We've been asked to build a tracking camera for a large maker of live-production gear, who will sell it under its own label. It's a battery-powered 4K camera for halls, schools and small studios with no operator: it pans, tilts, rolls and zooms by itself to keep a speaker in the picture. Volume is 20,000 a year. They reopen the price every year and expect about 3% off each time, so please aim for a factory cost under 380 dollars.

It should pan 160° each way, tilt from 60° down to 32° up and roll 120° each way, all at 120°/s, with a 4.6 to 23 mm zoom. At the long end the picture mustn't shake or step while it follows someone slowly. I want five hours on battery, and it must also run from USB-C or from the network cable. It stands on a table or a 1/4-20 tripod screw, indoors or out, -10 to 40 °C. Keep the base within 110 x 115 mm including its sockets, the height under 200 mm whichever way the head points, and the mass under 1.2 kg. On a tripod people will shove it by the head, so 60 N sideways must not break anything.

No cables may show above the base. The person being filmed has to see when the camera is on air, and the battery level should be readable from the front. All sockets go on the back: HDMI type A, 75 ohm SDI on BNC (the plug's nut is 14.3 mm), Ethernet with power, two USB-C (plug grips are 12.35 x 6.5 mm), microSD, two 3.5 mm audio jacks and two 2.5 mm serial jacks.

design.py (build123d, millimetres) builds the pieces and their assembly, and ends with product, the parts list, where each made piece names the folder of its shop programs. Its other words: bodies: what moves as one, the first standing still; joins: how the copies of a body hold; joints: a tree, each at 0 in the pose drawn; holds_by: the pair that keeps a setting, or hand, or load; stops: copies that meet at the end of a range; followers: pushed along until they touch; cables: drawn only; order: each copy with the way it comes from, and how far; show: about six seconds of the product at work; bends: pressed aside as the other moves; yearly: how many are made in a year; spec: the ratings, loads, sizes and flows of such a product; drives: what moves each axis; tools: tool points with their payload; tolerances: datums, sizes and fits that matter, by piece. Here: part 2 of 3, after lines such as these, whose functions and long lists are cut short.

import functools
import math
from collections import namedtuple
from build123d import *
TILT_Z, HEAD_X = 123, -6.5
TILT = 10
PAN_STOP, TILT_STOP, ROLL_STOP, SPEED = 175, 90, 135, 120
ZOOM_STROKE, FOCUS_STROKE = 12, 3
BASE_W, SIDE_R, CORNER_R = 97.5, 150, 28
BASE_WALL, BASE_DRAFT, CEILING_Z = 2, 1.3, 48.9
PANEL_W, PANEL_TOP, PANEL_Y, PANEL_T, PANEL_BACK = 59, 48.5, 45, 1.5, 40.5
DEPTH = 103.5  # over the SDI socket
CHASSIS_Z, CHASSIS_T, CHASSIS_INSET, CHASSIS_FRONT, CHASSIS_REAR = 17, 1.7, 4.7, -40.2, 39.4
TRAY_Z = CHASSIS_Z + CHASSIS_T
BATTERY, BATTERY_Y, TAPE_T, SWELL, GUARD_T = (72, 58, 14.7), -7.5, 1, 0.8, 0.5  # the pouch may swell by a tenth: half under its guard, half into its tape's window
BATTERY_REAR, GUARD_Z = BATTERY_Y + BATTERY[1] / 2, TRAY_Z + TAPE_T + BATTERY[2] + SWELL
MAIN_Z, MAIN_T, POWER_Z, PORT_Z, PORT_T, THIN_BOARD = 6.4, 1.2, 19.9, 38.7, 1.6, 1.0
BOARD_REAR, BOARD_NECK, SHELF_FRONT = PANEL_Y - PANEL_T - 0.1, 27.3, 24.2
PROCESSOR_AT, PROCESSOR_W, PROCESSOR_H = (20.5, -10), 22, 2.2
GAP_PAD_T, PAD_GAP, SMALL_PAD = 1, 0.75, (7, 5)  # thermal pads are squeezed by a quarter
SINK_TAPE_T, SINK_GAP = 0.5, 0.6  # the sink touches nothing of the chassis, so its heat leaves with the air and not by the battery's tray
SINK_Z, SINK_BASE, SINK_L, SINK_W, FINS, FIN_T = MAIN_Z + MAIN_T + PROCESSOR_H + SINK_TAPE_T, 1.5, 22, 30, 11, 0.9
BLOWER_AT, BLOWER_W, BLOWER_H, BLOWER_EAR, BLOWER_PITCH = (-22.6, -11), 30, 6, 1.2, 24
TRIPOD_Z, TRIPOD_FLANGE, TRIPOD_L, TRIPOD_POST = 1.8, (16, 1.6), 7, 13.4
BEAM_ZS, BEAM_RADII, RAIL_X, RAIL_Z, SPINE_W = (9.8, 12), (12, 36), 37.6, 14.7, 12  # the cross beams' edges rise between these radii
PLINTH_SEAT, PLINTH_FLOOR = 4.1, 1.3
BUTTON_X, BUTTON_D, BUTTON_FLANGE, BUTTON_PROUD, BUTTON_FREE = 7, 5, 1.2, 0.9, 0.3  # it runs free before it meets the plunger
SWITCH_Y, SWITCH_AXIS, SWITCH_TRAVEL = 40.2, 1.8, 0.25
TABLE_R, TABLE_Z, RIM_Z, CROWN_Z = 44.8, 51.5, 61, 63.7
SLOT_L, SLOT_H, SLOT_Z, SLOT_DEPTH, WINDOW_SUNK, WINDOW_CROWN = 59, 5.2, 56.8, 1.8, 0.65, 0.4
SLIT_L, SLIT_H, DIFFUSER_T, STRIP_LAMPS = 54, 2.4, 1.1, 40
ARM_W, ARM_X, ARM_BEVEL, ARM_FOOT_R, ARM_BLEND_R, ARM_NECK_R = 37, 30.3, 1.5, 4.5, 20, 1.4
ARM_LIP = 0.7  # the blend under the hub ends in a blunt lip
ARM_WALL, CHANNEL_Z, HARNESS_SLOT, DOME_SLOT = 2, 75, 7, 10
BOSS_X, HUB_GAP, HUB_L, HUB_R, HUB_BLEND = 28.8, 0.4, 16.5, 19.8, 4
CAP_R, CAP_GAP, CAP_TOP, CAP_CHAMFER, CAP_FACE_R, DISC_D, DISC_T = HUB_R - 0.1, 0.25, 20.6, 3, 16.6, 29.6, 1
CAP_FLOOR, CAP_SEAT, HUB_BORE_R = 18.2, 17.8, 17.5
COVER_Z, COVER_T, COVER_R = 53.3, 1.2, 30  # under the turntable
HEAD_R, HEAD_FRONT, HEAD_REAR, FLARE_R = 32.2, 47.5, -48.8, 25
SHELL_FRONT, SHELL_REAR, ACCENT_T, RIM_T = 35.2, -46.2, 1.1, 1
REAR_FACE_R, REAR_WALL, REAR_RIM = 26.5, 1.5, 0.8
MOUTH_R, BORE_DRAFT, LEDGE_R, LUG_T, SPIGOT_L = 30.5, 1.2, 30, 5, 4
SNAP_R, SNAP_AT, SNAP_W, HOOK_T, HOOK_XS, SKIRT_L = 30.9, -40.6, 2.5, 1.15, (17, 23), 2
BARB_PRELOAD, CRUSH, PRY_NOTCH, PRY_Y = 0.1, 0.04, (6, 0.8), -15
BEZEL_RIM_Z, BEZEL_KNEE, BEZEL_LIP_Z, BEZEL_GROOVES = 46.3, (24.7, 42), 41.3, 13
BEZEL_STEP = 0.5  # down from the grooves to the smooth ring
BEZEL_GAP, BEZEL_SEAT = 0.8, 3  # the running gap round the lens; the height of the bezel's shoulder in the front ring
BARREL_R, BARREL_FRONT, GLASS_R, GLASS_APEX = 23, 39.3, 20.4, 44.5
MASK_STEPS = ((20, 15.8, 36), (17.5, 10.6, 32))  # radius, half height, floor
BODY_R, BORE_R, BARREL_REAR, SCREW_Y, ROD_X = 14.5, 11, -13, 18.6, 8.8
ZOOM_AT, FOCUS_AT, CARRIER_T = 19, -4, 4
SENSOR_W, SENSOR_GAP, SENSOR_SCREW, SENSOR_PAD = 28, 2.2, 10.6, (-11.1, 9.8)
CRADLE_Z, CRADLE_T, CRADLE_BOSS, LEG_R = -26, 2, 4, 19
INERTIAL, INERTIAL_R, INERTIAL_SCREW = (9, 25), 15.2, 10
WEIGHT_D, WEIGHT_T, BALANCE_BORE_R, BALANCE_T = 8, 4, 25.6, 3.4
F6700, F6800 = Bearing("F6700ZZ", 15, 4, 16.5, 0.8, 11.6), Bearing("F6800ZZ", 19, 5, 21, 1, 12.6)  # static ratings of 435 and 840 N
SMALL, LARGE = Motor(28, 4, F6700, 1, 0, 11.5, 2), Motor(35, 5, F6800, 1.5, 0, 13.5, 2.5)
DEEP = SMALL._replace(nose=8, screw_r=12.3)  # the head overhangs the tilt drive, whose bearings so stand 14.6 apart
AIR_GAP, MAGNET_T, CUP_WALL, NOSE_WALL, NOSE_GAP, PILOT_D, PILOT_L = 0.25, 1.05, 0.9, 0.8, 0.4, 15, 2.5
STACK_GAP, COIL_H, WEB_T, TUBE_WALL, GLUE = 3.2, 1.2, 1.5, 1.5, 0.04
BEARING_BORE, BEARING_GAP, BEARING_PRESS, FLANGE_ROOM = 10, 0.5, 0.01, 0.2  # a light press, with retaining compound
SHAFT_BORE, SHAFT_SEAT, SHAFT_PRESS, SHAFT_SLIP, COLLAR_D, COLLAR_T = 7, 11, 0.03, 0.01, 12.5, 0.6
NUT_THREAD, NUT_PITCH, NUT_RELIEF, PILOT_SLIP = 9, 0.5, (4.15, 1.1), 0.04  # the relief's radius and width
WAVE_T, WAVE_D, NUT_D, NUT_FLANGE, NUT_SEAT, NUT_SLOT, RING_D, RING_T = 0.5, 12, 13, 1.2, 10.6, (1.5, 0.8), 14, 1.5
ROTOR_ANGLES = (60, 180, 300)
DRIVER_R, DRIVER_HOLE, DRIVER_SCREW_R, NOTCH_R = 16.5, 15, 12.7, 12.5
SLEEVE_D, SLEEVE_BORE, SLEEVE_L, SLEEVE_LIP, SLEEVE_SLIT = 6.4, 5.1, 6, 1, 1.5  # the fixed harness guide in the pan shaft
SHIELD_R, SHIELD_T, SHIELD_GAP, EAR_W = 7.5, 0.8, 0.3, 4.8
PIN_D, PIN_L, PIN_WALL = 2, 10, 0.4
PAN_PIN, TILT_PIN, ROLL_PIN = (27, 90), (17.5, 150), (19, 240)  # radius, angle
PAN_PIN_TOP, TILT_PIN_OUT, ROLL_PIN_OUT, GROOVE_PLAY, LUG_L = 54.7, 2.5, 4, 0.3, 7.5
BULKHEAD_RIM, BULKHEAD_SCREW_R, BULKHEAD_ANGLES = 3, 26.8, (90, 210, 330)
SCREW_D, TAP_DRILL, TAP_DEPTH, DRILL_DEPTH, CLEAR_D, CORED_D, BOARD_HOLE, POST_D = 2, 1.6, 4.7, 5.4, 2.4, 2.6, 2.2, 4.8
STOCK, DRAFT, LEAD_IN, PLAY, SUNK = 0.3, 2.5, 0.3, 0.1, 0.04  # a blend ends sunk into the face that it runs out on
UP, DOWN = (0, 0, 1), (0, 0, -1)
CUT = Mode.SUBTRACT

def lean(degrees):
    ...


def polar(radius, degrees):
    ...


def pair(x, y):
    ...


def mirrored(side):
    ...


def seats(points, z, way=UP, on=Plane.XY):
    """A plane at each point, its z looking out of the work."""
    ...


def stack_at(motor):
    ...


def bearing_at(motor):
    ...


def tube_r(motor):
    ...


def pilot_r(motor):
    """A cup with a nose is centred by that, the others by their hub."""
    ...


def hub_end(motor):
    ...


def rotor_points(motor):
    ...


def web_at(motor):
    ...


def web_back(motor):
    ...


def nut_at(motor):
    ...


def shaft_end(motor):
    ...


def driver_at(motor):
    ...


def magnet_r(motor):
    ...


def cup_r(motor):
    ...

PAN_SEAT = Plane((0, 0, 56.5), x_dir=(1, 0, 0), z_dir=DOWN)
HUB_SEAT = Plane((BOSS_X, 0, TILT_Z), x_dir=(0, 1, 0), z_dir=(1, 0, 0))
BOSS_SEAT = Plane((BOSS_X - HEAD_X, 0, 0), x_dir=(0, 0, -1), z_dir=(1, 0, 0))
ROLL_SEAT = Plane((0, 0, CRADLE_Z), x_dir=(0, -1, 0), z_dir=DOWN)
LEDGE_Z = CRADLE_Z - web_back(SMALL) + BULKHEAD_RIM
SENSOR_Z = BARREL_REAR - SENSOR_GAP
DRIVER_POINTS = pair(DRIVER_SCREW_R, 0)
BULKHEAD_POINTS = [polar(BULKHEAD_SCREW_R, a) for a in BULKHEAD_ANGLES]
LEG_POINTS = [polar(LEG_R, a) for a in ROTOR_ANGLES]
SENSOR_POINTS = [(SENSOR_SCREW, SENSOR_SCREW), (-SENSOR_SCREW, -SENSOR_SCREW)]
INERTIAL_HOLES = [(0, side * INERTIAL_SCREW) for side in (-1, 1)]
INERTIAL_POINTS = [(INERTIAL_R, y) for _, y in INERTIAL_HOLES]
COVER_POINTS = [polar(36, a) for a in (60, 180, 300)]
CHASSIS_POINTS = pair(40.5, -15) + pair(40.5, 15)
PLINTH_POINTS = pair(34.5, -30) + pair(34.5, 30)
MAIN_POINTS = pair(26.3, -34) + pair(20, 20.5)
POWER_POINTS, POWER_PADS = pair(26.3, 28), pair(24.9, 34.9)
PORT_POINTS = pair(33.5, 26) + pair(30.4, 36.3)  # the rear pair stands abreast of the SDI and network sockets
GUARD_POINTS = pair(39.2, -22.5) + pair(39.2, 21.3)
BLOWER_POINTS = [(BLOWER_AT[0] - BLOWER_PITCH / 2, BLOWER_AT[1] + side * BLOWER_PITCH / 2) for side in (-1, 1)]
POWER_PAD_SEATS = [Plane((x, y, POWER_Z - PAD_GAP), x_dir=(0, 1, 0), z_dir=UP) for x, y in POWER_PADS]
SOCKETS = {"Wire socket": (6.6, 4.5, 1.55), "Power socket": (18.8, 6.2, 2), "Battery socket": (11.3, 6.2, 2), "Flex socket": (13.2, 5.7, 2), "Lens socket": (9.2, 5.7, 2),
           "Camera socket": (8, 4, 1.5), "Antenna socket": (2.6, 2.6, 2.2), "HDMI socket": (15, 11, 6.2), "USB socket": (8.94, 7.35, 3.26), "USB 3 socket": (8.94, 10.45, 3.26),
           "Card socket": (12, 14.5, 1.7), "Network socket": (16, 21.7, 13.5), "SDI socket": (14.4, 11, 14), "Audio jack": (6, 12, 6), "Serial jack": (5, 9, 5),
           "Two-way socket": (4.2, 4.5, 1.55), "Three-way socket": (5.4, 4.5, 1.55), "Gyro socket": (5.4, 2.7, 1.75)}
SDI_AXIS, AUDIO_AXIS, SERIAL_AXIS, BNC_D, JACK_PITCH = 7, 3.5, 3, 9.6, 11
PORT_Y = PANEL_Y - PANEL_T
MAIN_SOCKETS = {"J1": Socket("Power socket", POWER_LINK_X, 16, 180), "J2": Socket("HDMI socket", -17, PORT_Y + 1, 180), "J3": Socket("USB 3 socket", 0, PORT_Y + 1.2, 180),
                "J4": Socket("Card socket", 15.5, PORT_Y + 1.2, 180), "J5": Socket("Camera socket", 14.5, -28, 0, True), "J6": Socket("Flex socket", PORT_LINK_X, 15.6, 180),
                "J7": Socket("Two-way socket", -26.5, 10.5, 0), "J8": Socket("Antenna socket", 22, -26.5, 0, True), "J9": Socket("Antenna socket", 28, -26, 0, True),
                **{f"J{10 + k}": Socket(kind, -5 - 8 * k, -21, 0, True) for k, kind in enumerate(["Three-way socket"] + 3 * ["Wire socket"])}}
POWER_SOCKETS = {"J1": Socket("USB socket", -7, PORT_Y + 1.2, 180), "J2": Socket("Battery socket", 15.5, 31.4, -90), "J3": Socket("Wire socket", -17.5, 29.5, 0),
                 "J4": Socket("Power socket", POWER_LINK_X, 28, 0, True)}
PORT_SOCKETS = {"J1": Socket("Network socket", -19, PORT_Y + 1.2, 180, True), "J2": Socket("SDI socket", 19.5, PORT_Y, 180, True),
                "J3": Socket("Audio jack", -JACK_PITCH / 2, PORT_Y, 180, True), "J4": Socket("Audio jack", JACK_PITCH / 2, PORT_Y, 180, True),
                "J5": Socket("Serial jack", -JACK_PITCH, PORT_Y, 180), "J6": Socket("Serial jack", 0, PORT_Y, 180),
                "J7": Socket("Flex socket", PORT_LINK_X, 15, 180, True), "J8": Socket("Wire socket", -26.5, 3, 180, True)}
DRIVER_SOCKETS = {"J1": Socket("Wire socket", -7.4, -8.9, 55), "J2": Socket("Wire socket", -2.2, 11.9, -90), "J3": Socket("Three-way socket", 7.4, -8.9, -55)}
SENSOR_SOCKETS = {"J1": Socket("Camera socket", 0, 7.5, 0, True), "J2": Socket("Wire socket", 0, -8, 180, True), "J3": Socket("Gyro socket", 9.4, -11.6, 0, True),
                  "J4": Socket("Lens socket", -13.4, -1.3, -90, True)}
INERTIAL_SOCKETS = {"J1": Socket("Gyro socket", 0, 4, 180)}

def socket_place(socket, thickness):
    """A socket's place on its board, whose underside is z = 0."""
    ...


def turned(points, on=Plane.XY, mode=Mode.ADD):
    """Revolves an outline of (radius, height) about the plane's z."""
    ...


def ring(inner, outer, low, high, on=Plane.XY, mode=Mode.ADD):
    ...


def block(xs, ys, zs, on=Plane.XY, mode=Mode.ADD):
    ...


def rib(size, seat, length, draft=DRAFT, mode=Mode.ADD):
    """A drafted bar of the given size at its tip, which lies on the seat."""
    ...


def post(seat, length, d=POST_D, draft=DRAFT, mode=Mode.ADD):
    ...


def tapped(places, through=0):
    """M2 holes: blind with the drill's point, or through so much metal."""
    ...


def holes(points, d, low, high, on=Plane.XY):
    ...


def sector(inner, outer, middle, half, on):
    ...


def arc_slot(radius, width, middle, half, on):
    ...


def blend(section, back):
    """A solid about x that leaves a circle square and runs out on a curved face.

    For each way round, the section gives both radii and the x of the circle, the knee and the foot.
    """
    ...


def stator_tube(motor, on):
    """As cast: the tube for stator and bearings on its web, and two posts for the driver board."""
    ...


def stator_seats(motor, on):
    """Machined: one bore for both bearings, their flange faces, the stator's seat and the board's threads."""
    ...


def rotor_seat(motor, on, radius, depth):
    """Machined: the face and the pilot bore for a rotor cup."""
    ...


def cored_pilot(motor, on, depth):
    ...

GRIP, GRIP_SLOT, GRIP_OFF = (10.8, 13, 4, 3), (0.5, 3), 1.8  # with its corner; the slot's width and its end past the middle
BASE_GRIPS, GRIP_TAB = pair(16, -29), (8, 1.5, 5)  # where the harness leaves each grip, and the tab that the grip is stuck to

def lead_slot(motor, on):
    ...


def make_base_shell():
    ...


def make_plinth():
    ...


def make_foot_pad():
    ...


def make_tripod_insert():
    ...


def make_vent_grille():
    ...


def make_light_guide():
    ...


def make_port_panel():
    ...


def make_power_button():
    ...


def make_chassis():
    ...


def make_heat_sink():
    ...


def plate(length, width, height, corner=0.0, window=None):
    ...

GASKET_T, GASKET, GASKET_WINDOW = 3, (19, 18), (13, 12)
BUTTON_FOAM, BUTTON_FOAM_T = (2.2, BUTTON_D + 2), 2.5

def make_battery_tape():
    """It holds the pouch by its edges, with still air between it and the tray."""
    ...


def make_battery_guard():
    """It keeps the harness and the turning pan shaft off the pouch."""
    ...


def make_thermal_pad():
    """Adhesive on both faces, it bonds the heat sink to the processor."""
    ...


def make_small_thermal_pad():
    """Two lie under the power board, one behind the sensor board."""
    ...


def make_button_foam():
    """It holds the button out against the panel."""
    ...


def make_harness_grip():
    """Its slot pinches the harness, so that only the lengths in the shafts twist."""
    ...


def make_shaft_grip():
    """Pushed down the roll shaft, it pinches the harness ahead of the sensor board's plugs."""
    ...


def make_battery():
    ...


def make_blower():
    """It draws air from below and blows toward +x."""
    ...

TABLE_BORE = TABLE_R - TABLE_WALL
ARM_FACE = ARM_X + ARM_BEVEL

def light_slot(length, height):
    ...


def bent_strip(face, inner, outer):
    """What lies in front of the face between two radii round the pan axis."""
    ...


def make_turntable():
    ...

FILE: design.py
def make_arm_cover():
    half, back, land, face, neck = ARM_W / 2, ARM_FACE - GLUE, 0.5, ARM_X - BOSS_X, HUB_R + 0.4
    with BuildPart() as cover:
        with BuildSketch(Plane.XY.offset(CHANNEL_Z + PLAY)):
            side = [(ARM_X - ARM_LIP, half - ARM_BEVEL - ARM_LIP), (back - land, half - land), (back, half - land)]
            Polygon(*side, *[(x, -y) for x, y in reversed(side)], align=None)
        extrude(amount=TILT_Z - 11 - CHANNEL_Z, dir=UP)
        ring(0, HUB_R + PLAY, 0, HUB_L, HUB_SEAT, CUT)
        with BuildSketch(Plane(HUB_SEAT.location * Plane.XZ.location)) as hollow:  # its face sweeps up into the hub's underside
            Polygon((neck, -1), (TILT_Z, -1), (TILT_Z, face), (neck, face), align=None)
            fillet(hollow.vertices().group_by(Axis.X)[0].sort_by(Axis.Y)[-1], ARM_NECK_R)
        revolve(hollow.sketch, Axis(HUB_SEAT.origin, HUB_SEAT.z_dir), mode=CUT)
        for y in (-1, 1):  # ribs that locate it in the channel
            block((back, back + 2), (y * (half - ARM_WALL - 0.35), y * (half - ARM_WALL - 1.35)), (CHANNEL_Z + 6, TILT_Z - HUB_R))
        block((ARM_X + 0.3, back), (-HARNESS_SLOT / 2, HARNESS_SLOT / 2), (TILT_Z - HUB_R - 1, TILT_Z - HUB_R + 2.7))  # closes the hub's slot
    return cover.part


def make_turntable_cover():
    with BuildPart() as cover:
        ring(COVER_R, TABLE_BORE - 0.4, 0, COVER_T)
        ring(COVER_R, COVER_R + 1, COVER_T, COVER_T + 1)
        holes(COVER_POINTS, CLEAR_D, 0, COVER_T)
    return cover.part


WINDOW_BACK = TABLE_R - SLOT_DEPTH + GLUE


def make_light_window():
    face, low, high = TABLE_R - WINDOW_SUNK, SLOT_Z - SLOT_H / 2, SLOT_Z + SLOT_H / 2
    with BuildPart() as window:
        with BuildSketch(Plane.XZ):
            with BuildLine():
                Polyline((face, low), (WINDOW_BACK, low), (WINDOW_BACK, high), (face, high))
                ThreePointArc((face, low), (face + WINDOW_CROWN, SLOT_Z), (face, high))
            make_face()
        revolve(axis=Axis.Z)
        extrude(light_slot(SLOT_L - 2 * PLAY, SLOT_H - 2 * PLAY), BASE_W, mode=Mode.INTERSECT)
    return window.part


def make_light_diffuser():
    """An opal bar behind the window blends the lamps into one line."""
    return bent_strip(light_slot(SLIT_L - 2 * PLAY, SLIT_H - 2 * PLAY), WINDOW_BACK - DIFFUSER_T, WINDOW_BACK)


STRIP_R, STRIP_ANGLE, LAMP_ANGLE = TABLE_BORE - 0.35, 42, 37.5


def make_light_strip():
    """A flexible circuit with two-colour lamps 1.4 apart."""
    low = SLOT_Z - 2
    with BuildPart() as strip:
        extrude(sector(STRIP_R - 0.3, STRIP_R, 270, STRIP_ANGLE, Plane.XY.offset(low)), 3.3, dir=UP)
        with Locations((0, 0, SLOT_Z)), PolarLocations(STRIP_R, STRIP_LAMPS, 270 - LAMP_ANGLE, 2 * LAMP_ANGLE, endpoint=True):
            Box(0.5, 1, 1)
    return strip.part


def make_hub_cap():
    low, floor, spigot, board = HUB_L + CAP_GAP, CAP_TOP - DISC_T, HUB_BORE_R - 0.15, driver_at(DEEP) + THIN_BOARD
    with BuildPart() as cap:
        turned([(8, CAP_FLOOR), (spigot - 1.4, CAP_FLOOR), (spigot - 1.2, low - 0.9), (spigot - 0.1, low - 0.9), (spigot, low), (CAP_R, low), (CAP_R - 0.05, CAP_TOP - CAP_CHAMFER),
                (CAP_FACE_R, CAP_TOP), (DISC_D / 2 + 0.3, CAP_TOP), (DISC_D / 2 + 0.2, floor), (8.1, floor)])
        for seat in seats(DRIVER_POINTS, 0):  # two screws under the disc clamp cap and board
            turned([(0, board), (2.5, board), (3.4, CAP_FLOOR), (0, CAP_FLOOR)], seat)
            turned([(0, board), (CORED_D / 2, board), (CORED_D / 2 + 0.2, CAP_SEAT), (2.15, CAP_SEAT), (2.23, floor), (0, floor)], seat, CUT)
    return cap.part


def make_hub_disc():
    with BuildPart() as disc:
        turned([(0, 0), (DISC_D / 2, 0), (DISC_D / 2, DISC_T - 0.2), (DISC_D / 2 - 0.2, DISC_T), (0, DISC_T)])
    return disc.part


# ======== Head

def flare():
    """The boss: it leaves the hub's circle square and runs out on the head's cylinder."""
    def section(across):
        foot = math.sqrt(HEAD_R ** 2 - (FLARE_R * across) ** 2) - SUNK
        return HUB_R, FLARE_R, BOSS_SEAT.origin.X + STOCK, foot + (FLARE_R - HUB_R) * (FLARE_R * across ** 2 / foot + 0.1), foot

    return blend(section, 5)


LUG_Z = LEDGE_Z + LUG_T
WAIST_R = MOUTH_R - (SHELL_FRONT - LUG_Z) * lean(BORE_DRAFT)
REAR_MOUTH_R = LEDGE_R + (LEDGE_Z - SHELL_REAR) * lean(2)
LUG_SEATS = seats(BULKHEAD_POINTS, CRADLE_Z - LEDGE_Z, on=ROLL_SEAT)
BOSS_DEPTH = 9
HOOK_X, HOOK_W, HOOK_WALL, HOOK_L = 24.6, 7.4, 1.2, 10  # it keeps the harness off the rolling cradle


@functools.cache
def head_bore():
    with BuildPart() as bore:
        turned([(0, SHELL_FRONT), (MOUTH_R, SHELL_FRONT), (WAIST_R, LUG_Z), (WAIST_R + 0.2, LEDGE_Z), (LEDGE_R, LEDGE_Z), (REAR_MOUTH_R, SHELL_REAR), (0, SHELL_REAR)], Plane.XY.rotated((0, 0, 180)))
    return bore.part


@functools.cache
def head_shell_casting():
    with BuildPart() as shell:
        ring(0, HEAD_R, SHELL_REAR, SHELL_FRONT, Plane.XY.rotated((0, 0, 180)))
        add(flare())
        add(head_bore(), mode=CUT)
        for seat in LUG_SEATS:  # lugs for the bulkhead
            outward = Vector(seat.origin.X, seat.origin.Y, 0).normalized()
            rib((6, 5), Plane(seat.origin + outward * 0.7, x_dir=outward, z_dir=DOWN), LUG_T)
        for size, point in (((HOOK_WALL, HOOK_W), (HOOK_X + HOOK_WALL / 2, 0)), ((MOUTH_R - HOOK_X - 0.5, HOOK_WALL), ((MOUTH_R + HOOK_X - 0.5) / 2, (HOOK_WALL - HOOK_W) / 2))):
            rib(size, seats([point], LUG_Z + HOOK_L)[0], HOOK_L, 1.2)
        cored_pilot(DEEP, BOSS_SEAT, BOSS_DEPTH)
        for angle in (82, 106, 130, -82, -106, -130):  # cores in the boss
            x, y = polar(14.8, angle)
            depth = BOSS_SEAT.origin.X - math.sqrt((MOUTH_R + 1) ** 2 - (abs(y) - 2) ** 2)
            post(seats([(x, y)], -depth, DOWN, BOSS_SEAT)[0], depth + 1, 4, 4, CUT)
    return shell.part


def make_head_shell():
    with BuildPart() as shell:
        add(head_shell_casting())
        rotor_seat(DEEP, BOSS_SEAT, HUB_R + 2, BOSS_DEPTH)
        tapped(seats(rotor_points(DEEP), 0, on=BOSS_SEAT), BOSS_DEPTH)
        holes([polar(*TILT_PIN)], PIN_D, -BOSS_DEPTH, 0, BOSS_SEAT)
        tapped(LUG_SEATS, LUG_T)
        ring(0, SNAP_R, SNAP_AT, SNAP_AT + SNAP_W, mode=CUT)  # groove for the rear cap
        block((-HEAD_R, 0), (PRY_Y - PRY_NOTCH[0] / 2, PRY_Y + PRY_NOTCH[0] / 2), (SHELL_REAR, SHELL_REAR + PRY_NOTCH[1]), mode=CUT)  # a blade prises the cap off here
    return shell.part


RING_AT, SPIGOT_R = SHELL_FRONT + ACCENT_T, MOUTH_R - 0.15
SPIGOT_BORE_R = SPIGOT_R - 1.2
BALANCE_RADII = (BALANCE_BORE_R, SPIGOT_BORE_R - GLUE)
ACCENT_RADII = (SPIGOT_R + 0.05, HEAD_R - 0.05)


def front_ring_outline():
    length, bore = HEAD_FRONT - RING_AT, SPIGOT_BORE_R
    return [(bore, -SPIGOT_L - ACCENT_T), (SPIGOT_R - LEAD_IN, -SPIGOT_L - ACCENT_T), (SPIGOT_R, LEAD_IN - SPIGOT_L - ACCENT_T), (SPIGOT_R, 0), (HEAD_R, 0), (HEAD_R, length - 0.2),
            (HEAD_R - 0.2, length), (HEAD_R - RIM_T, length), (HEAD_R - RIM_T, BEZEL_SEAT), (bore, BEZEL_SEAT)]


def make_front_ring():
    with BuildPart() as front:
        turned(front_ring_outline())
    return front.part


def make_accent_ring():
    with BuildPart() as accent:
        ring(*ACCENT_RADII, 0, ACCENT_T)
    return accent.part


HOOK_TOP = SNAP_AT - SHELL_REAR + SNAP_W - PLAY


def make_rear_cap():
    face, skirt, edge, crest = HEAD_REAR - SHELL_REAR, REAR_MOUTH_R - 0.2, SNAP_AT - SHELL_REAR - BARB_PRELOAD, SNAP_R - 0.2
    floor, neck, inside = face + REAR_WALL, skirt - edge * lean(2), skirt - HOOK_T
    with BuildPart() as hooks:  # four arms, each with a barb of 0.5 that leads in at 25 degrees and lets go at 45
        turned([(inside - 0.05, 0), (skirt, 0), (neck, edge - 0.2), (crest, edge + 0.5), (crest, edge + 0.8), (neck - 0.05, HOOK_TOP), (neck - HOOK_T + 0.05, HOOK_TOP)])
        with BuildSketch():
            with Locations(pair(sum(HOOK_XS) / 2, 0)):
                Rectangle(HOOK_XS[1] - HOOK_XS[0], 2 * HEAD_R)
        extrude(amount=HOOK_TOP, mode=Mode.INTERSECT)
    with BuildPart() as cap:
        turned([(0, face), (REAR_FACE_R, face), (HEAD_R - 0.05, -REAR_RIM), (HEAD_R, 0), (skirt, 0), (skirt - 0.05, SKIRT_L), (inside, SKIRT_L), (inside - 0.05, 0),
                (inside - 0.2, floor + 0.8), (REAR_FACE_R - 0.3, floor), (0, floor)])
        for side in (-1, 1):
            block((side * (HOOK_XS[0] - 1.5), side * (HOOK_XS[1] + 1.5)), (-HEAD_R, HEAD_R), (0, SKIRT_L), mode=CUT)
        add(hooks.part)
        for side in PolarLocations(0, 4).local_locations:  # crush ribs keep it from rattling and turning
            with BuildSketch(Plane(side * Plane.XZ.location)):
                Polygon((inside + 0.5, 0), (REAR_MOUTH_R + CRUSH, 0), (REAR_MOUTH_R + CRUSH - 1.2 * lean(2), 1.2), (skirt - 0.1, SKIRT_L - PLAY), (inside + 0.5, SKIRT_L - PLAY), align=None)
            extrude(amount=0.4, both=True)
    return cap.part


def make_bezel():
    """It stands still in the front ring, and the lens rolls inside it."""
    rim_r, rim_z, (knee_r, knee_z), lip_r, lip_z, seat = HEAD_R - RIM_T - GLUE, BEZEL_RIM_Z, BEZEL_KNEE, BARREL_R + BEZEL_GAP, BEZEL_LIP_Z, RING_AT + BEZEL_SEAT
    run, fall = (rim_r - 0.5 - knee_r) / BEZEL_GROOVES, (rim_z - knee_z) / BEZEL_GROOVES
    steps = [p for k in range(BEZEL_GROOVES) for p in ((rim_r - 0.5 - k * run, rim_z - k * fall), (rim_r - 0.55 - k * run, rim_z - (k + 1) * fall))]
    with BuildPart() as bezel:
        turned([(rim_r, rim_z), *steps, (knee_r, knee_z), (knee_r - 0.2, knee_z - BEZEL_STEP), (lip_r, lip_z), (lip_r + 0.1, RING_AT), (lip_r + 1.2, RING_AT), (lip_r + 1.4, knee_z - 2),
                (rim_r - 1.5, rim_z - 2.8), (rim_r - 1.3, seat), (rim_r - 0.1 - LEAD_IN, seat), (rim_r - 0.1, seat + LEAD_IN)])
    return bezel.part


@functools.cache
def bulkhead_casting():
    web, back, outer = web_at(SMALL), web_back(SMALL), LEDGE_R - PLAY
    low, tip = back - BULKHEAD_RIM, ROLL_PIN_OUT - 1.6
    with BuildPart() as bulkhead:
        turned([(0, web), (outer - 1.9, web), (outer - 1.8, low), (outer - 0.15, low), (outer, back), (0, back)])
        for seat in seats(BULKHEAD_POINTS, low, DOWN):
            post(seat, BULKHEAD_RIM - WEB_T, 5.4)
        reach = 180 - ROLL_STOP - math.degrees((PIN_D + 0.06) / ROLL_PIN[0])
        extrude(arc_slot(ROLL_PIN[0], PIN_D + 2 * (web - tip) * lean(DRAFT), ROLL_PIN[1] + 180, reach, Plane.XY.offset(web)), tip - web, taper=DRAFT)
        stator_tube(SMALL, Plane.XY)
        holes(BULKHEAD_POINTS, CORED_D, low, back)
        lead_slot(SMALL, Plane.XY)
        with BuildSketch(Plane.XY.offset(low)):  # the harness passes here
            with Locations((0, -outer)):
                RectangleRounded(9, 15, 2)
        extrude(amount=BULKHEAD_RIM, mode=CUT)
    return bulkhead.part


def make_roll_bulkhead():
    with BuildPart() as bulkhead:
        add(bulkhead_casting())
        stator_seats(SMALL, Plane.XY)
    return bulkhead.part

CRADLE_WALL = BARREL_REAR - CRADLE_Z + 2
PEDESTAL = seats([(-SENSOR_PAD[1], -SENSOR_PAD[0])], CRADLE_Z - SENSOR_Z + THIN_BOARD + PAD_GAP, DOWN)[0]


@functools.cache
def cradle_casting():
    """Three walls hold the zoom block's flange."""
    with BuildPart() as cradle:
        turned([(0, STOCK), (BARREL_R + 0.4, STOCK), (BARREL_R + 0.6, -CRADLE_T), (0, -CRADLE_T)])
        post(seats([(0, 0)], -CRADLE_BOSS, DOWN)[0], CRADLE_BOSS - CRADLE_T, PILOT_D + 3.4)
        for seat in seats([*rotor_points(SMALL), *INERTIAL_POINTS, polar(*ROLL_PIN)], -CRADLE_BOSS, DOWN):
            post(seat, CRADLE_BOSS - CRADLE_T, POST_D + 0.4)
        for angle in ROTOR_ANGLES:
            extrude(sector(BARREL_R - 1.7, BARREL_R + 0.6, angle, 22, Plane.XY.offset(-CRADLE_T)), CRADLE_T - CRADLE_WALL, taper=2)
        rib(SMALL_PAD, PEDESTAL, -PEDESTAL.origin.Z - CRADLE_T)  # it takes the sensor board's heat
        cored_pilot(SMALL, Plane.XY, CRADLE_BOSS)
        holes(LEG_POINTS, CORED_D, -CRADLE_T, STOCK)
    return cradle.part


def make_cradle():
    with BuildPart() as cradle:
        add(cradle_casting())
        rotor_seat(SMALL, Plane.XY, BARREL_R + 2, CRADLE_BOSS)
        tapped(seats([*rotor_points(SMALL), *INERTIAL_POINTS], 0), CRADLE_BOSS)
        holes([polar(*ROLL_PIN)], PIN_D, -CRADLE_BOSS, 0)
    return cradle.part


def make_balance_weight():
    with BuildPart() as weight:
        ring(0, WEIGHT_D / 2, 0, WEIGHT_T)
    return weight.part


def make_balance_ring():
    """It weighs against the roll motor at the head's other end, hidden behind the bezel."""
    with BuildPart() as weight:
        ring(*BALANCE_RADII, 0, BALANCE_T)
    return weight.part


def make_sensor_gasket():
    return plate(*GASKET, GASKET_T, 1.5, GASKET_WINDOW)


# ======== The bought zoom block

LEG_SEATS = seats(LEG_POINTS, -CRADLE_T, on=ROLL_SEAT)
SENSOR_SEATS = seats(SENSOR_POINTS, SENSOR_Z, DOWN)
STEPPERS = {"zoom": (1, ZOOM_AT - ZOOM_STROKE, ZOOM_AT + CARRIER_T), "focus": (-1, FOCUS_AT, FOCUS_AT + FOCUS_STROKE + CARRIER_T)}  # side, ends of the carrier's way
FLANGE_TOP = BARREL_REAR + 2
LENS_THREADS = [(seat, 7) for seat in LEG_SEATS] + [(seat, FLANGE_TOP - SENSOR_Z) for seat in SENSOR_SEATS]


def make_lens_barrel():
    room_top = ZOOM_AT + CARRIER_T
    with BuildPart() as barrel:
        turned([(7.5, BARREL_REAR), (BARREL_R - 1.4, BARREL_REAR), (BARREL_R - 1.4, FLANGE_TOP), (BODY_R, FLANGE_TOP), (BODY_R, room_top + 1), (BARREL_R, room_top + 6), (BARREL_R, BARREL_FRONT),
                (GLASS_R, BARREL_FRONT), (GLASS_R, BARREL_FRONT - 1.3), (15, BARREL_FRONT - 1.3), (15, 31), (13, 31), (12.5, 29), (10.5, 29), (10, 27.8), (7.25, 27.8), (7.25, 27), (6, 27),
                (6, room_top), (BORE_R, room_top), (BORE_R, FLANGE_TOP), (7.5, FLANGE_TOP)])
        for radius, half, floor in MASK_STEPS:
            with BuildSketch(Plane.XY.offset(floor)):
                Circle(radius)
                Rectangle(2 * radius + 1, 2 * half, mode=Mode.INTERSECT)
            extrude(amount=BARREL_FRONT - floor, mode=CUT)
        for side, low, high in STEPPERS.values():
            block((-1.6, 1.6), (side * (BORE_R - 1), side * (BODY_R + 1)), (low, high), mode=CUT)
        for seat, depth in LENS_THREADS:
            ring(0, 2.1, seat.origin.Z - BARREL_REAR, 0, seat)
            ring(0, SCREW_D / 2, -depth, 0, seat, CUT)
        ring(0, 2.1, SENSOR_Z - BARREL_REAR, 0, seats([SENSOR_PAD], SENSOR_Z, DOWN)[0])  # the sensor board's third seat takes the thermal pad's push
    return barrel.part


def lens(radius, edge, apex):
    """An element with a flat back on z = 0."""
    with BuildPart() as glass:
        with BuildSketch(Plane.XZ):
            with BuildLine():
                Polyline((0, apex), (0, 0), (radius, 0), (radius, edge))
                TangentArc((0, apex), (radius, edge), tangent=(1, 0))
            make_face()
        revolve(axis=Axis.Z)
    return glass.part


def make_carrier():
    with BuildPart() as carrier:
        ring(5.5, BORE_R - PLAY, 0, CARRIER_T)
        block((-1.5, 1.5), (BORE_R - 1, SCREW_Y + 1.8), (0, CARRIER_T))
        holes([(0, SCREW_Y)], 1.7, 0, CARRIER_T)
        holes(pair(ROD_X, 0), 1.55, 0, CARRIER_T)
    return carrier.part


def stepper(screw_end):
    """A micro stepper on the barrel's flange, with its lead screw."""
    with BuildPart() as motor:
        ring(0, 3.5, 0, 6.5)
        ring(0, 0.8, 6.5, screw_end - FLANGE_TOP)
    return motor.part


def rod(d, length):
    with BuildPart() as pin:
        ring(0, d / 2, 0, length)
    return pin.part


# ======== Direct drives

def cup_outside(motor):
    """From the hub's end to the rim."""
    hub, pilot, outer, end, nose = (PILOT_D - PILOT_SLIP) / 2, pilot_r(motor) - PILOT_SLIP / 2, cup_r(motor), hub_end(motor), -motor.nose
    steps = [(hub, nose), (pilot - LEAD_IN, nose), (pilot, nose + LEAD_IN)] if motor.nose else []
    return [(hub - LEAD_IN, end), (hub, end + LEAD_IN), *steps, (pilot, 0), (outer, 0), (outer, stack_at(motor) + motor.stack + 0.6)]


def cup_inside(motor):
    """From the rim to the shaft's bore."""
    inner, step, well = magnet_r(motor), stack_at(motor) - 0.5, tube_r(motor) + NOSE_GAP
    steps = [(well, motor.floor), (well, motor.floor - motor.nose)] if motor.nose else []
    return [(inner, cup_outside(motor)[-1][1]), (inner, step), (inner - 0.5, step), (inner - 0.5, motor.floor), *steps, (SHAFT_SEAT / 2, motor.floor - motor.nose)]


def rotor_cup(motor):
    with BuildPart() as cup:
        turned([*cup_outside(motor), *cup_inside(motor), (SHAFT_SEAT / 2, hub_end(motor) + LEAD_IN), (SHAFT_SEAT / 2 + LEAD_IN, hub_end(motor))])
        holes(rotor_points(motor), CLEAR_D, 0, motor.floor)
    return cup.part


def shaft_outline(motor):
    """The locknut is tightened on the journal's end, which so sets the wave washer's height."""
    shoulder, crest, (root, relief), collar, abutment = nut_at(motor), NUT_THREAD / 2, NUT_RELIEF, hub_end(motor), bearing_at(motor)
    bore, seat, journal, low, end = SHAFT_BORE / 2, (SHAFT_SEAT + SHAFT_PRESS) / 2, (BEARING_BORE - SHAFT_SLIP) / 2, collar - COLLAR_T, shaft_end(motor)
    return [(bore + 0.5, low), (COLLAR_D / 2, low), (COLLAR_D / 2, collar), (seat, collar), (seat, abutment - BEARING_GAP), (seat - 0.1, abutment), (journal, abutment),
            (journal, shoulder - PLAY), (journal - PLAY, shoulder), (root, shoulder), (root, shoulder + relief), (crest, shoulder + relief), (crest, end - LEAD_IN), (crest - LEAD_IN, end),
            (bore + LEAD_IN, end), (bore, end - LEAD_IN), (bore, low + 0.5)]


def hollow_shaft(motor):
    with BuildPart() as shaft:
        turned(shaft_outline(motor))
    return shaft.part


def make_pan_rotor_cup():
    return rotor_cup(LARGE)


def make_tilt_rotor_cup():
    return rotor_cup(DEEP)


def make_rotor_cup():
    return rotor_cup(SMALL)


def make_pan_shaft():
    return hollow_shaft(LARGE)


def make_tilt_shaft():
    return hollow_shaft(DEEP)


def make_hollow_shaft():
    return hollow_shaft(SMALL)


def make_locknut():
    """A two-peg spanner turns it by the slots, inside the encoder magnet."""
    top, (width, depth) = NUT_FLANGE + RING_T, NUT_SLOT
    with BuildPart() as nut:
        ring(NUT_THREAD / 2, NUT_D / 2, 0, NUT_FLANGE)
        ring(NUT_THREAD / 2, NUT_SEAT / 2, NUT_FLANGE, top)
        block((-NUT_D, NUT_D), (-width / 2, width / 2), (top - depth, top), mode=CUT)
    return nut.part


SHIELD_AT = shaft_end(LARGE) + SHIELD_GAP
EAR_AT = driver_at(LARGE) + THIN_BOARD


def make_harness_guide():
    """It stands still in the pan shaft's mouth and over its nut, so that the harness bends round nothing that turns; its slit slips over the leads."""
    bore, outer, taper, face = SLEEVE_BORE / 2, SLEEVE_D / 2, SLEEVE_L * lean(0.6), SHIELD_AT + SHIELD_T
    with BuildPart() as guide:
        with BuildSketch(Plane.XY.offset(SHIELD_AT)):
            Circle(SHIELD_R)
            Rectangle(2 * DRIVER_SCREW_R - EAR_W + 1, EAR_W - 1.2)
        extrude(amount=SHIELD_T)
        for seat in seats(DRIVER_POINTS, EAR_AT, DOWN):  # ears under the driver board's screws
            post(seat, face - EAR_AT, EAR_W)
        turned([(0, SHIELD_AT - SLEEVE_L), (outer - taper, SHIELD_AT - SLEEVE_L), (outer, SHIELD_AT), (0, SHIELD_AT)])
        turned([(0, SHIELD_AT - SLEEVE_L), (bore - taper, SHIELD_AT - SLEEVE_L), (bore, face), (0, face)], mode=CUT)
        fillet(guide.edges().group_by(Axis.Z)[-1].filter_by(GeomType.CIRCLE).sort_by(SortBy.RADIUS).filter_by(lambda edge: abs(edge.arc_center.X) < 1)[0], SLEEVE_LIP)
        block((-SLEEVE_SLIT / 2, SLEEVE_SLIT / 2), (-SHIELD_R, 0), (SHIELD_AT - SLEEVE_L, face), mode=CUT)
        holes(DRIVER_POINTS, BOARD_HOLE, EAR_AT, face)
    return guide.part


def stator(motor):
    """Twelve wound teeth."""
    outer, yoke = motor.stator / 2, tube_r(motor) + 1.2
    with BuildPart() as wound:
        ring(tube_r(motor) + GLUE / 2, yoke, 0, motor.stack)
        for angle in range(0, 360, 30):
            tooth = Plane.XY.rotated((0, 0, angle))
            extrude(sector(outer - 0.7, outer, angle, 12, Plane.XY), motor.stack, dir=UP)
            block((yoke - 0.3, outer - 0.5), (-0.9, 0.9), (0, motor.stack), tooth)
            with BuildSketch(Plane(tooth.location * Plane.YZ.offset(yoke + 0.2).location)):
                with Locations((0, motor.stack / 2)):
                    RectangleRounded(4.8, motor.stack + 2 * COIL_H, 1.4)
            extrude(amount=outer - yoke - 1.3)
    return wound.part


def band(inner, outer, height):
    with BuildPart() as hoop:
        ring(inner, outer, 0, height)
    return hoop.part


def magnet_ring(motor):
    return band(motor.stator / 2 + AIR_GAP, magnet_r(motor) - GLUE / 2, motor.stack + 1)


def raceway(size, radius):
    return [(radius - depth, size.width / 2 + along) for depth, along in ((0, 0.8), (0.3, 0.3), (0.3, -0.3), (0, -0.8))]


def inner_ring(size):
    bore, land = BEARING_BORE / 2, size.inner_d / 2
    with BuildPart() as bearing:
        turned([(bore, 0), (bore, size.width), (land, size.width), *raceway(size, land), (land, 0)])
    return bearing.part


def outer_ring(size):
    shield, race, outer, flange, width = size.inner_d / 2 + 0.05, size.d / 2 - size.flange_t, size.d / 2, size.flange_d / 2, size.width
    with BuildPart() as bearing:
        turned([(shield, 0.25), (race, 0.25), (race, 0), (flange, 0), (flange, size.flange_t), (outer, size.flange_t), (outer, width), (race, width), (race, width - 0.25), (shield, width - 0.25),
                *raceway(size, shield)])
    return bearing.part


def pan_head_screw(length):
    """ISO 7045 M2."""
    with BuildPart() as screw:
        turned([(0, -length), (0.75, -length), (1, 0.25 - length), (1, 0), (2, 0), (2, 0.7), (1.7, 1.25), (1.2, 1.6), (0, 1.6)])
        for wing in ((-1, 1), (-0.2, 0.2)), ((-0.2, 0.2), (-1, 1)):
            block(*wing, (0.7, 1.6), mode=CUT)
    return screw.part


def make_stop_pin():
    """A spring pin as it sits in its hole, the slit closed."""
    outer = PIN_D / 2
    with BuildPart() as pin:
        turned([(outer - PIN_WALL, 0), (outer - 0.15, 0), (outer, 0.3), (outer, PIN_L - 0.3), (outer - 0.15, PIN_L), (outer - PIN_WALL, PIN_L)])
    return pin.part


# ======== Boards and their sockets

def board(outline, thickness, screws, cutouts=()):
    with BuildPart() as bare:
        with BuildSketch() as shape:
            Polygon(*outline, align=None)
            fillet(shape.vertices(), 0.8)
        extrude(amount=thickness, dir=UP)
        holes(screws, BOARD_HOLE, 0, thickness)
        for point, d in cutouts:
            holes([point], d, 0, thickness)
    return bare.part


def make_main_board():
    """The harness comes down on both sides of the lamps' tongue."""
    side = [(10.3, -44.5), (10.3, -39.2), (29.5, -39.2), (29.5, -27), (37.5, -27), (37.5, 27), (29.5, 27), (29.5, 36), (BOARD_NECK, 38.5), (BOARD_NECK, BOARD_REAR)]
    return board(mirrored(side), MAIN_T, MAIN_POINTS, [((0, 0), TRIPOD_POST + 1.6)])


def make_power_board():
    side = [(29.7, SHELF_FRONT), (29.7, 31), (BOARD_NECK, 33.4), (BOARD_NECK, BOARD_REAR)]
    notch = [(BUTTON_X + 4.5, BOARD_REAR), (BUTTON_X + 4.5, SWITCH_Y), (BUTTON_X - 4.5, SWITCH_Y), (BUTTON_X - 4.5, BOARD_REAR)]
    return board(side + notch + mirrored(side)[len(side):], THIN_BOARD, POWER_POINTS)


SOCKET_LEGS = {"J1": (pair(7.7, 13), 1.6), "J2": (pair(5.1, 3.2) + pair(5.1, 8.3), 1.5)}  # plated holes for the network and SDI sockets' shells


def port_blank():
    side = [(8, SHELF_FRONT), (13, 19), (19.5, 9), (19.5, -11.5), (37.4, -11.5), (37.4, 33), (32, 39.8), (BOARD_NECK, 39.8), (BOARD_NECK, BOARD_REAR)]
    return board(mirrored(side), PORT_T, PORT_POINTS)


def make_port_board():
    with BuildPart() as drilled:
        add(port_blank())
        for reference, (points, d) in SOCKET_LEGS.items():
            holes(points, d, -PORT_T, 0, Plane(socket_place(PORT_SOCKETS[reference], PORT_T)))
    return drilled.part


def make_sensor_board():
    return board(mirrored([(SENSOR_W / 2, -SENSOR_W / 2), (SENSOR_W / 2, SENSOR_W / 2)]), THIN_BOARD, SENSOR_POINTS)


def make_inertial_board():
    return board(mirrored([(INERTIAL[0] / 2, -INERTIAL[1] / 2), (INERTIAL[0] / 2, INERTIAL[1] / 2)]), THIN_BOARD, INERTIAL_HOLES)


def make_driver_board():
    with BuildPart() as driver:
        with BuildSketch():
            Circle(DRIVER_R)
            Circle(DRIVER_HOLE / 2, mode=CUT)
            with Locations((0, -NOTCH_R - 5)):
                RectangleRounded(HARNESS_SLOT, 10, 1, mode=CUT)
        extrude(amount=THIN_BOARD)
        holes(DRIVER_POINTS, BOARD_HOLE, 0, THIN_BOARD)
    return driver.part


@functools.cache
def socket(kind):
    width, depth, height = SOCKETS[kind]
    mouth = Plane.XZ
    with BuildPart() as body:
        block((-width / 2, width / 2), (0, depth), (0, height))
        if kind.startswith("USB"):  # USB Type-C, opening 8.34 x 2.56
            fillet(body.edges().filter_by(Axis.Y), 1.5)
            with BuildSketch(mouth), Locations((0, height / 2)):
                SlotOverall(8.34, 2.56)
                Rectangle(6.7, 0.7, mode=CUT)
            extrude(amount=-6.2, mode=CUT)
        elif kind == "HDMI socket":  # HDMI type A, for a plug of 13.9 x 4.45
            with BuildSketch(mouth), Locations((0, height / 2)):
                Polygon(*mirrored([(5.2, -2.28), (7, -0.9), (7, 2.28)]), align=None)
                Rectangle(11, 1.3, mode=CUT)
            extrude(amount=-7, mode=CUT)
        elif kind == "Card socket":  # microSD, 11 x 1
            block((-5.6, 5.6), (0, depth - 0.5), (0.35, height - 0.25), mode=CUT)
        elif kind == "Network socket":  # 8P8C to IEC 60603-7
            block((-5.95, 5.95), (0, 13), (4.6, 11.6), mode=CUT)
            block((-2, 2), (0, 13), (1.6, 4.6), mode=CUT)
        elif kind == "SDI socket":  # 75 ohm BNC to IEC 61169-8
            axis, length = Plane.XZ.shift_origin((0, 0, SDI_AXIS)), DEPTH - BASE_W / 2 - PORT_Y
            turned([(0, 0), (BNC_D / 2, 0), (BNC_D / 2, length), (4.15, length), (4.15, length - 8.4), (1.1, length - 8.4), (1.1, length - 3.3), (0, length - 3.3)], axis)
            for side in (-1, 1):
                ring(0, 1, BNC_D / 2 - 0.4, BNC_D / 2 + 0.7, Plane((0, 4.2 - length, SDI_AXIS), z_dir=(side, 0, 0)))
        elif kind in ("Audio jack", "Serial jack"):  # for plugs of 3.5 and 2.5
            axis, plug = (AUDIO_AXIS, 3.5) if kind == "Audio jack" else (SERIAL_AXIS, 2.5)
            ring(0, plug / 2 + 0.75, 0, PANEL_T, Plane.XZ.shift_origin((0, 0, axis)))
            ring(0, plug / 2 + 0.05, 1 - depth, PANEL_T, Plane.XZ.shift_origin((0, 0, axis)), CUT)
        elif kind != "Antenna socket":
            block((-width / 4, width / 4), (0, 1), (height - 0.4, height), mode=CUT)
    return body.part


PLUNGER_IN = 0.6


def make_switch_body():
    with BuildPart() as body:
        block((-2.3, 2.3), (-3.5, 0), (0, 2 * SWITCH_AXIS))
        ring(0, 0.85, 0, PLUNGER_IN + SWITCH_TRAVEL, Plane.XZ.shift_origin((0, 0, SWITCH_AXIS)), CUT)
    return body.part


# ======== Places

HEAD = Pos(HEAD_X, 0, TILT_Z) * Rot(90 - TILT, 0, 0)
PAN, HUB, BOSS, ROLL = PAN_SEAT.location, HUB_SEAT.location, HEAD * BOSS_SEAT.location, HEAD * ROLL_SEAT.location
MOTORS = [(LARGE, PAN, PAN), (DEEP, BOSS, HUB), (SMALL, ROLL, ROLL)]  # size, rotor's place, stator's place
FLIP = Rot(180, 0, 0)
BUTTON = Pos(BUTTON_X, PORT_Y, POWER_Z + THIN_BOARD + SWITCH_AXIS) * Rot(-90, 0, 0)
SWITCH = Pos(BUTTON_X, SWITCH_Y, POWER_Z + THIN_BOARD)
PLUNGER_L = PORT_Y - BUTTON_FLANGE - BUTTON_FREE - SWITCH_Y + PLUNGER_IN
ARM_RISER, HEAD_RUN, GRIP_Z = 38.6, 27, 64  # where the harness runs
IMAGE_SENSOR, FILTER_T = (12, 11, 1.2), 0.5
ANTENNA, ANTENNA_Y, ANTENNA_Z = (15.4, 6.4, 0.2), 6.5, 88  # upright behind the plastic arm cover, 10 from the channel's back
ANTENNAS = [Plane((ARM_FACE - GLUE, side * ANTENNA_Y, ANTENNA_Z), x_dir=UP, z_dir=(1, 0, 0)).location for side in (-1, 1)]
GRIPS = [Pos(ARM_RISER - GRIP_OFF, 0, GRIP_Z), HEAD * Pos(HEAD_RUN - GRIP_OFF, 0, CRADLE_Z - web_back(SMALL) - GRIP[2]),
         *[Pos(x - GRIP_OFF, y, CEILING_Z - GRIP[1] / 2) * Rot(-90, 0, 0) for x, y in BASE_GRIPS]]
DRIVERS_FITTED = (("J2", "J3"), ("J1", "J3"), ("J1", "J2", "J3"))  # only the roll driver passes its bus on
WEIGHT_POINTS = [polar(22, angle) for angle in (165, 190)]
BOARDS = {"Main board-1": (Pos(0, 0, MAIN_Z), MAIN_T, MAIN_SOCKETS), "Power board-1": (Pos(0, 0, POWER_Z), THIN_BOARD, POWER_SOCKETS),
          "Port board-1": (Pos(0, 0, PORT_Z), PORT_T, PORT_SOCKETS),
          **{f"Driver board-{k}": (fixed * Pos(0, 0, driver_at(motor)), THIN_BOARD, {reference: DRIVER_SOCKETS[reference] for reference in fitted})
             for k, ((motor, _, fixed), fitted) in enumerate(zip(MOTORS, DRIVERS_FITTED), 1)},
          "Sensor board-1": (HEAD * Pos(0, 0, SENSOR_Z - THIN_BOARD), THIN_BOARD, SENSOR_SOCKETS),
          "Inertial board-1": (ROLL * Pos(INERTIAL_R, 0, -CRADLE_BOSS) * FLIP, THIN_BOARD, INERTIAL_SOCKETS)}
FITTED = {kind: [(name, s.below, place * socket_place(s, thickness)) for name, (place, thickness, sockets) in BOARDS.items() for s in sockets.values() if s.kind == kind] for kind in SOCKETS}


def sockets_of(kind):
    return [place * socket(kind) for _, _, place in FITTED[kind]]


def at(points, z, way=UP, on=Location()):
    return [on * seat.location for seat in seats(points, z, way)]


if __name__ == "__main__":
    short_screw, screw, guide_screw, long_screw = (pan_head_screw(length) for length in (4, 5, 6, 8))
    grille, pin, nut, driver = make_vent_grille(), make_stop_pin(), make_locknut(), make_driver_board()
    small_inner, small_outer, large_inner, large_outer = inner_ring(F6700), outer_ring(F6700), inner_ring(F6800), outer_ring(F6800)
    small_stator, small_magnets, carrier, group = stator(SMALL), magnet_ring(SMALL), make_carrier(), lens(5.5, CARRIER_T - 0.5, CARRIER_T + 1)
    wave_washer, encoder_ring = band(BEARING_BORE / 2 + 0.1, WAVE_D / 2, WAVE_T), band((NUT_SEAT + GLUE) / 2, RING_D / 2, RING_T)
    guide_rod, weight, antenna = rod(1.5, ZOOM_AT + CARRIER_T - FLANGE_TOP), make_balance_weight(), plate(*ANTENNA)
    small_pad, grip = make_small_thermal_pad(), make_harness_grip()
    bearing_places = [place for motor, _, fixed in MOTORS for place in (fixed * Pos(0, 0, bearing_at(motor)), fixed * Pos(0, 0, nut_at(motor) - WAVE_T) * FLIP)]
    assembly = Compound(children=[
        Location() * make_base_shell(),  # Base shell-1
        Location() * make_plinth(),  # Plinth-1
        Location() * make_foot_pad(),  # Foot pad-1
        Pos(0, 0, TRIPOD_Z) * make_tripod_insert(),  # Tripod insert-1
        *[Rot(0, 0, angle) * grille for angle in (0, 180)],  # Vent grille
        Location() * make_light_guide(),  # Light guide-1
        Location() * make_port_panel(),  # Port panel-1
        BUTTON * make_power_button(),  # Power button-1
        SWITCH * make_switch_body(),  # Switch body-1
        BUTTON * Pos(0, 0, -BUTTON_FLANGE - BUTTON_FREE - PLUNGER_L) * rod(1.6, PLUNGER_L),  # Switch plunger-1
        BUTTON * Pos(0, 0, -BUTTON_FLANGE - BUTTON_FOAM_T) * make_button_foam(),  # Button foam-1
        Location() * make_chassis(),  # Chassis-1
        Pos(0, BATTERY_Y, TRAY_Z) * make_battery_tape(),  # Battery tape-1
        Pos(0, 0, GUARD_Z) * make_battery_guard(),  # Battery guard-1
        Pos(0, BATTERY_Y, TRAY_Z + TAPE_T) * make_battery(),  # Battery-1
        Pos(*BLOWER_AT, CHASSIS_Z - BLOWER_H) * make_blower(),  # Blower-1
        Pos(*PROCESSOR_AT, SINK_Z) * make_heat_sink(),  # Heat sink-1
        Pos(*PROCESSOR_AT, SINK_Z - SINK_TAPE_T) * make_thermal_pad(),  # Thermal pad-1
        *[place * small_pad for place in [*(seat.location for seat in POWER_PAD_SEATS), ROLL * PEDESTAL.location]],  # Small thermal pad
        *[place * grip for place in GRIPS],  # Harness grip
        ROLL * Pos(0, 0, hub_end(SMALL) + 0.5) * make_shaft_grip(),  # Shaft grip-1
        Pos(*PROCESSOR_AT, MAIN_Z + MAIN_T) * plate(PROCESSOR_W, PROCESSOR_W, PROCESSOR_H),  # Processor module-1
        BOARDS["Main board-1"][0] * make_main_board(),  # Main board-1
        BOARDS["Power board-1"][0] * make_power_board(),  # Power board-1
        BOARDS["Port board-1"][0] * make_port_board(),  # Port board-1
        *[place * antenna for place in ANTENNAS],  # Antenna
        Location() * make_turntable(),  # Turntable and arm-1
        Location() * make_arm_cover(),  # Arm cover-1
        Pos(0, 0, COVER_Z) * make_turntable_cover(),  # Turntable cover-1
        Location() * make_light_window(),  # Light window-1
        Location() * make_light_diffuser(),  # Light diffuser-1
        Location() * make_light_strip(),  # Light strip-1
        HUB * make_hub_cap(),  # Hub cap-1
        HUB * Pos(0, 0, CAP_TOP - DISC_T) * make_hub_disc(),  # Hub disc-1
        HEAD * make_head_shell(),  # Head shell-1
        HEAD * Pos(0, 0, RING_AT) * make_front_ring(),  # Front ring-1
        HEAD * Pos(0, 0, SHELL_FRONT) * make_accent_ring(),  # Accent ring-1

        HEAD * Pos(0, 0, SHELL_FRONT - SPIGOT_L) * make_balance_ring(),  # Balance ring-1
        HEAD * Pos(0, 0, SHELL_REAR) * make_rear_cap(),  # Rear cap-1
        ROLL * make_roll_bulkhead(),  # Roll bulkhead-1
        *[place * weight for place in at(WEIGHT_POINTS, web_back(SMALL), on=ROLL)],  # Balance weight
        ROLL * make_cradle(),  # Cradle-1
        HEAD * make_bezel(),  # Bezel-1
        HEAD * make_lens_barrel(),  # Lens barrel-1
        HEAD * Pos(0, 0, BARREL_FRONT - 1.3) * lens(GLASS_R, 2, GLASS_APEX - BARREL_FRONT + 1.3),  # Front element-1
        HEAD * Pos(0, 0, 31) * lens(15, 3, 6.5),  # Second element-1
        HEAD * Pos(0, 0, 27) * lens(7.2, 0.8, 2.6),  # Third element-1
        HEAD * Pos(0, 0, BARREL_REAR) * rod(15, FILTER_T),  # Infrared filter-1
        *[place * guide_rod for place in at(pair(ROD_X, 0), FLANGE_TOP, on=HEAD)],  # Guide rod
        HEAD * Pos(0, 0, ZOOM_AT) * carrier,  # Lens carrier-1
        HEAD * Pos(0, 0, FOCUS_AT) * Rot(0, 0, 180) * carrier,  # Lens carrier-2
        *[HEAD * Pos(0, 0, z) * group for z in (ZOOM_AT, FOCUS_AT)],  # Lens group
        HEAD * Pos(0, SCREW_Y, FLANGE_TOP) * stepper(STEPPERS["zoom"][2]),  # Zoom stepper-1
        HEAD * Pos(0, -SCREW_Y, FLANGE_TOP) * stepper(STEPPERS["focus"][2]),  # Focus stepper-1
        HEAD * Pos(0, 0, SENSOR_Z) * make_sensor_gasket(),  # Sensor gasket-1
        HEAD * Pos(0, 0, SENSOR_Z) * plate(*IMAGE_SENSOR),  # Image sensor-1
        BOARDS["Sensor board-1"][0] * make_sensor_board(),  # Sensor board-1
        BOARDS["Inertial board-1"][0] * make_inertial_board(),  # Inertial board-1
        PAN * make_pan_rotor_cup(),  # Pan rotor cup-1
        PAN * make_pan_shaft(),  # Pan shaft-1
        PAN * Pos(0, 0, stack_at(LARGE)) * stator(LARGE),  # Pan stator-1
        PAN * Pos(0, 0, stack_at(LARGE) - 0.5) * magnet_ring(LARGE),  # Pan rotor magnets-1
        PAN * make_harness_guide(),  # Harness guide-1
        BOSS * make_tilt_rotor_cup(),  # Tilt rotor cup-1
        BOSS * make_tilt_shaft(),  # Tilt shaft-1
        ROLL * make_rotor_cup(),  # Rotor cup-1
        ROLL * make_hollow_shaft(),  # Hollow shaft-1
        *[place * Pos(0, 0, stack_at(SMALL)) * small_stator for place in (HUB, ROLL)],  # Stator
        *[place * Pos(0, 0, stack_at(SMALL) - 0.5) * small_magnets for place in (BOSS, ROLL)],  # Rotor magnets
        *[place * large_inner for place in bearing_places[:2]],  # Pan bearing inner ring
        *[place * large_outer for place in bearing_places[:2]],  # Pan bearing outer ring
        *[place * small_inner for place in bearing_places[2:]],  # Bearing inner ring
        *[place * small_outer for place in bearing_places[2:]],  # Bearing outer ring
        *[rotor * Pos(0, 0, nut_at(motor) - WAVE_T) * wave_washer for motor, rotor, _ in MOTORS],  # Wave washer
        *[rotor * Pos(0, 0, nut_at(motor)) * nut for motor, rotor, _ in MOTORS],  # Locknut
        *[rotor * Pos(0, 0, nut_at(motor) + NUT_FLANGE) * encoder_ring for motor, rotor, _ in MOTORS],  # Encoder magnet
        *[BOARDS[f"Driver board-{k}"][0] * driver for k in (1, 2, 3)],  # Driver board
        Pos(*polar(*PAN_PIN), PAN_PIN_TOP - PIN_L) * pin,  # Stop pin-1
        BOSS * Pos(*polar(*TILT_PIN), TILT_PIN_OUT - PIN_L) * pin,  # Stop pin-2
        ROLL * Pos(*polar(*ROLL_PIN), ROLL_PIN_OUT - PIN_L) * pin,  # Stop pin-3
        *sockets_of("Wire socket"),  # Wire socket
        *sockets_of("Two-way socket"),  # Two-way socket
        *sockets_of("Three-way socket"),  # Three-way socket
        *sockets_of("Gyro socket"),  # Gyro socket
        *sockets_of("Power socket"),  # Power socket
        *sockets_of("Battery socket"),  # Battery socket
        *sockets_of("Flex socket"),  # Flex socket
        *sockets_of("Lens socket"),  # Lens socket
        *sockets_of("Camera socket"),  # Camera socket
        *sockets_of("Antenna socket"),  # Antenna socket
        *sockets_of("HDMI socket"),  # HDMI socket
        *sockets_of("USB socket"),  # USB socket
        *sockets_of("USB 3 socket"),  # USB 3 socket
        *sockets_of("Card socket"),  # Card socket
        *sockets_of("Network socket"),  # Network socket
        *sockets_of("SDI socket"),  # SDI socket
        *sockets_of("Audio jack"),  # Audio jack
        *sockets_of("Serial jack"),  # Serial jack
        *[place * screw for motor, rotor, _ in MOTORS for place in at(rotor_points(motor), motor.floor, on=rotor)],  # Rotor screw
        *[place * guide_screw for place in at(DRIVER_POINTS, SHIELD_AT + SHIELD_T, on=PAN)],  # Guide screw
        *[place * short_screw for place in at(DRIVER_POINTS, driver_at(SMALL) + THIN_BOARD, on=ROLL)],  # Driver screw
        *[place * long_screw for place in at(DRIVER_POINTS, CAP_SEAT, on=HUB)],  # Cap screw
        *[place * long_screw for place in at(BULKHEAD_POINTS, web_back(SMALL), on=ROLL)],  # Bulkhead screw
        *[place * long_screw for place in at(LEG_POINTS, 0, on=ROLL)],  # Lens screw
        *[place * screw for place in at(SENSOR_POINTS, SENSOR_Z - THIN_BOARD, DOWN, HEAD)],  # Sensor screw
        *[place * short_screw for place in at(INERTIAL_POINTS, -CRADLE_BOSS - THIN_BOARD, DOWN, ROLL)],  # Inertial screw
        *[place * screw for place in at(COVER_POINTS, COVER_Z, DOWN)],  # Cover screw
        *[place * long_screw for place in at(CHASSIS_POINTS, RAIL_Z, DOWN)],  # Chassis screw
        *[place * screw for place in at(BLOWER_POINTS, CHASSIS_Z - BLOWER_H, DOWN)],  # Blower screw
        *[place * short_screw for place in at(GUARD_POINTS, GUARD_Z + GUARD_T)],  # Guard screw
        *[place * screw for place in at(POWER_POINTS, POWER_Z + THIN_BOARD) + at(PORT_POINTS, PORT_Z + PORT_T) + at(MAIN_POINTS, MAIN_Z, DOWN)],  # Board screw
        *[place * screw for place in at(PLINTH_POINTS, PLINTH_SEAT - PLINTH_FLOOR, DOWN)],  # Plinth screw
    ])


# ======== The harness

COAX_D, BUS_D, LEAD_D, FLEX_T = 1.6, 1.4, 0.8, 0.3  # a bus lead has two cores of AWG 28 and two of AWG 30
COAX_OFF, BUS_OFF, TILT_OFF = (0, -1), (0, 0.6), 0.85  # where each lies in the roll shaft; they pass the tilt shaft side by side
OVER_GUARD, UNDER_DOME, FRONT_RUN, UNDER_BOARD, NOSE_RUN = GUARD_Z + GUARD_T + 0.85, 60.9, -41.8, 4.3, 22.7
# The six leads of the pan shaft lie side by side all the way. For each: x at the front wall, height in its grip, the bow that gives it slack for the twist,
# the angle from which it enters the guide, its places in the guide and at the shaft's top, and its y in the slot under the dome
PanLead = namedtuple("PanLead", "drop stack bow entry low high lane")
PAN_LEADS = {"J12": PanLead(-17.5, 1.5, (-20, -14), 220, (-1.2, -0.2), (-1, -1.4), -3.3), "J11": PanLead(-15, 3, (-6.5, -19.5), 253, (-0.2, 1), (-1.4, 0.5), -1.6),
             "J10": PanLead(11.8, 5.4, (-1.2, -19), 266, (-0.1, -1.8), (-0.5, -2.9), -4.5), "J5": PanLead(14, 3.9, (3, -16.5), 276, (1.4, 0.1), (0.2, 0.7), 1.9),
             "J8": PanLead(16.5, 2.5, (15.5, -13.5), 298, (1.5, 1.4), (1.2, 2.3), 3.3), "J9": PanLead(19, 1.3, (20, -11), 338, (0.6, 1.9), (-0.2, 2.9), 4.4)}
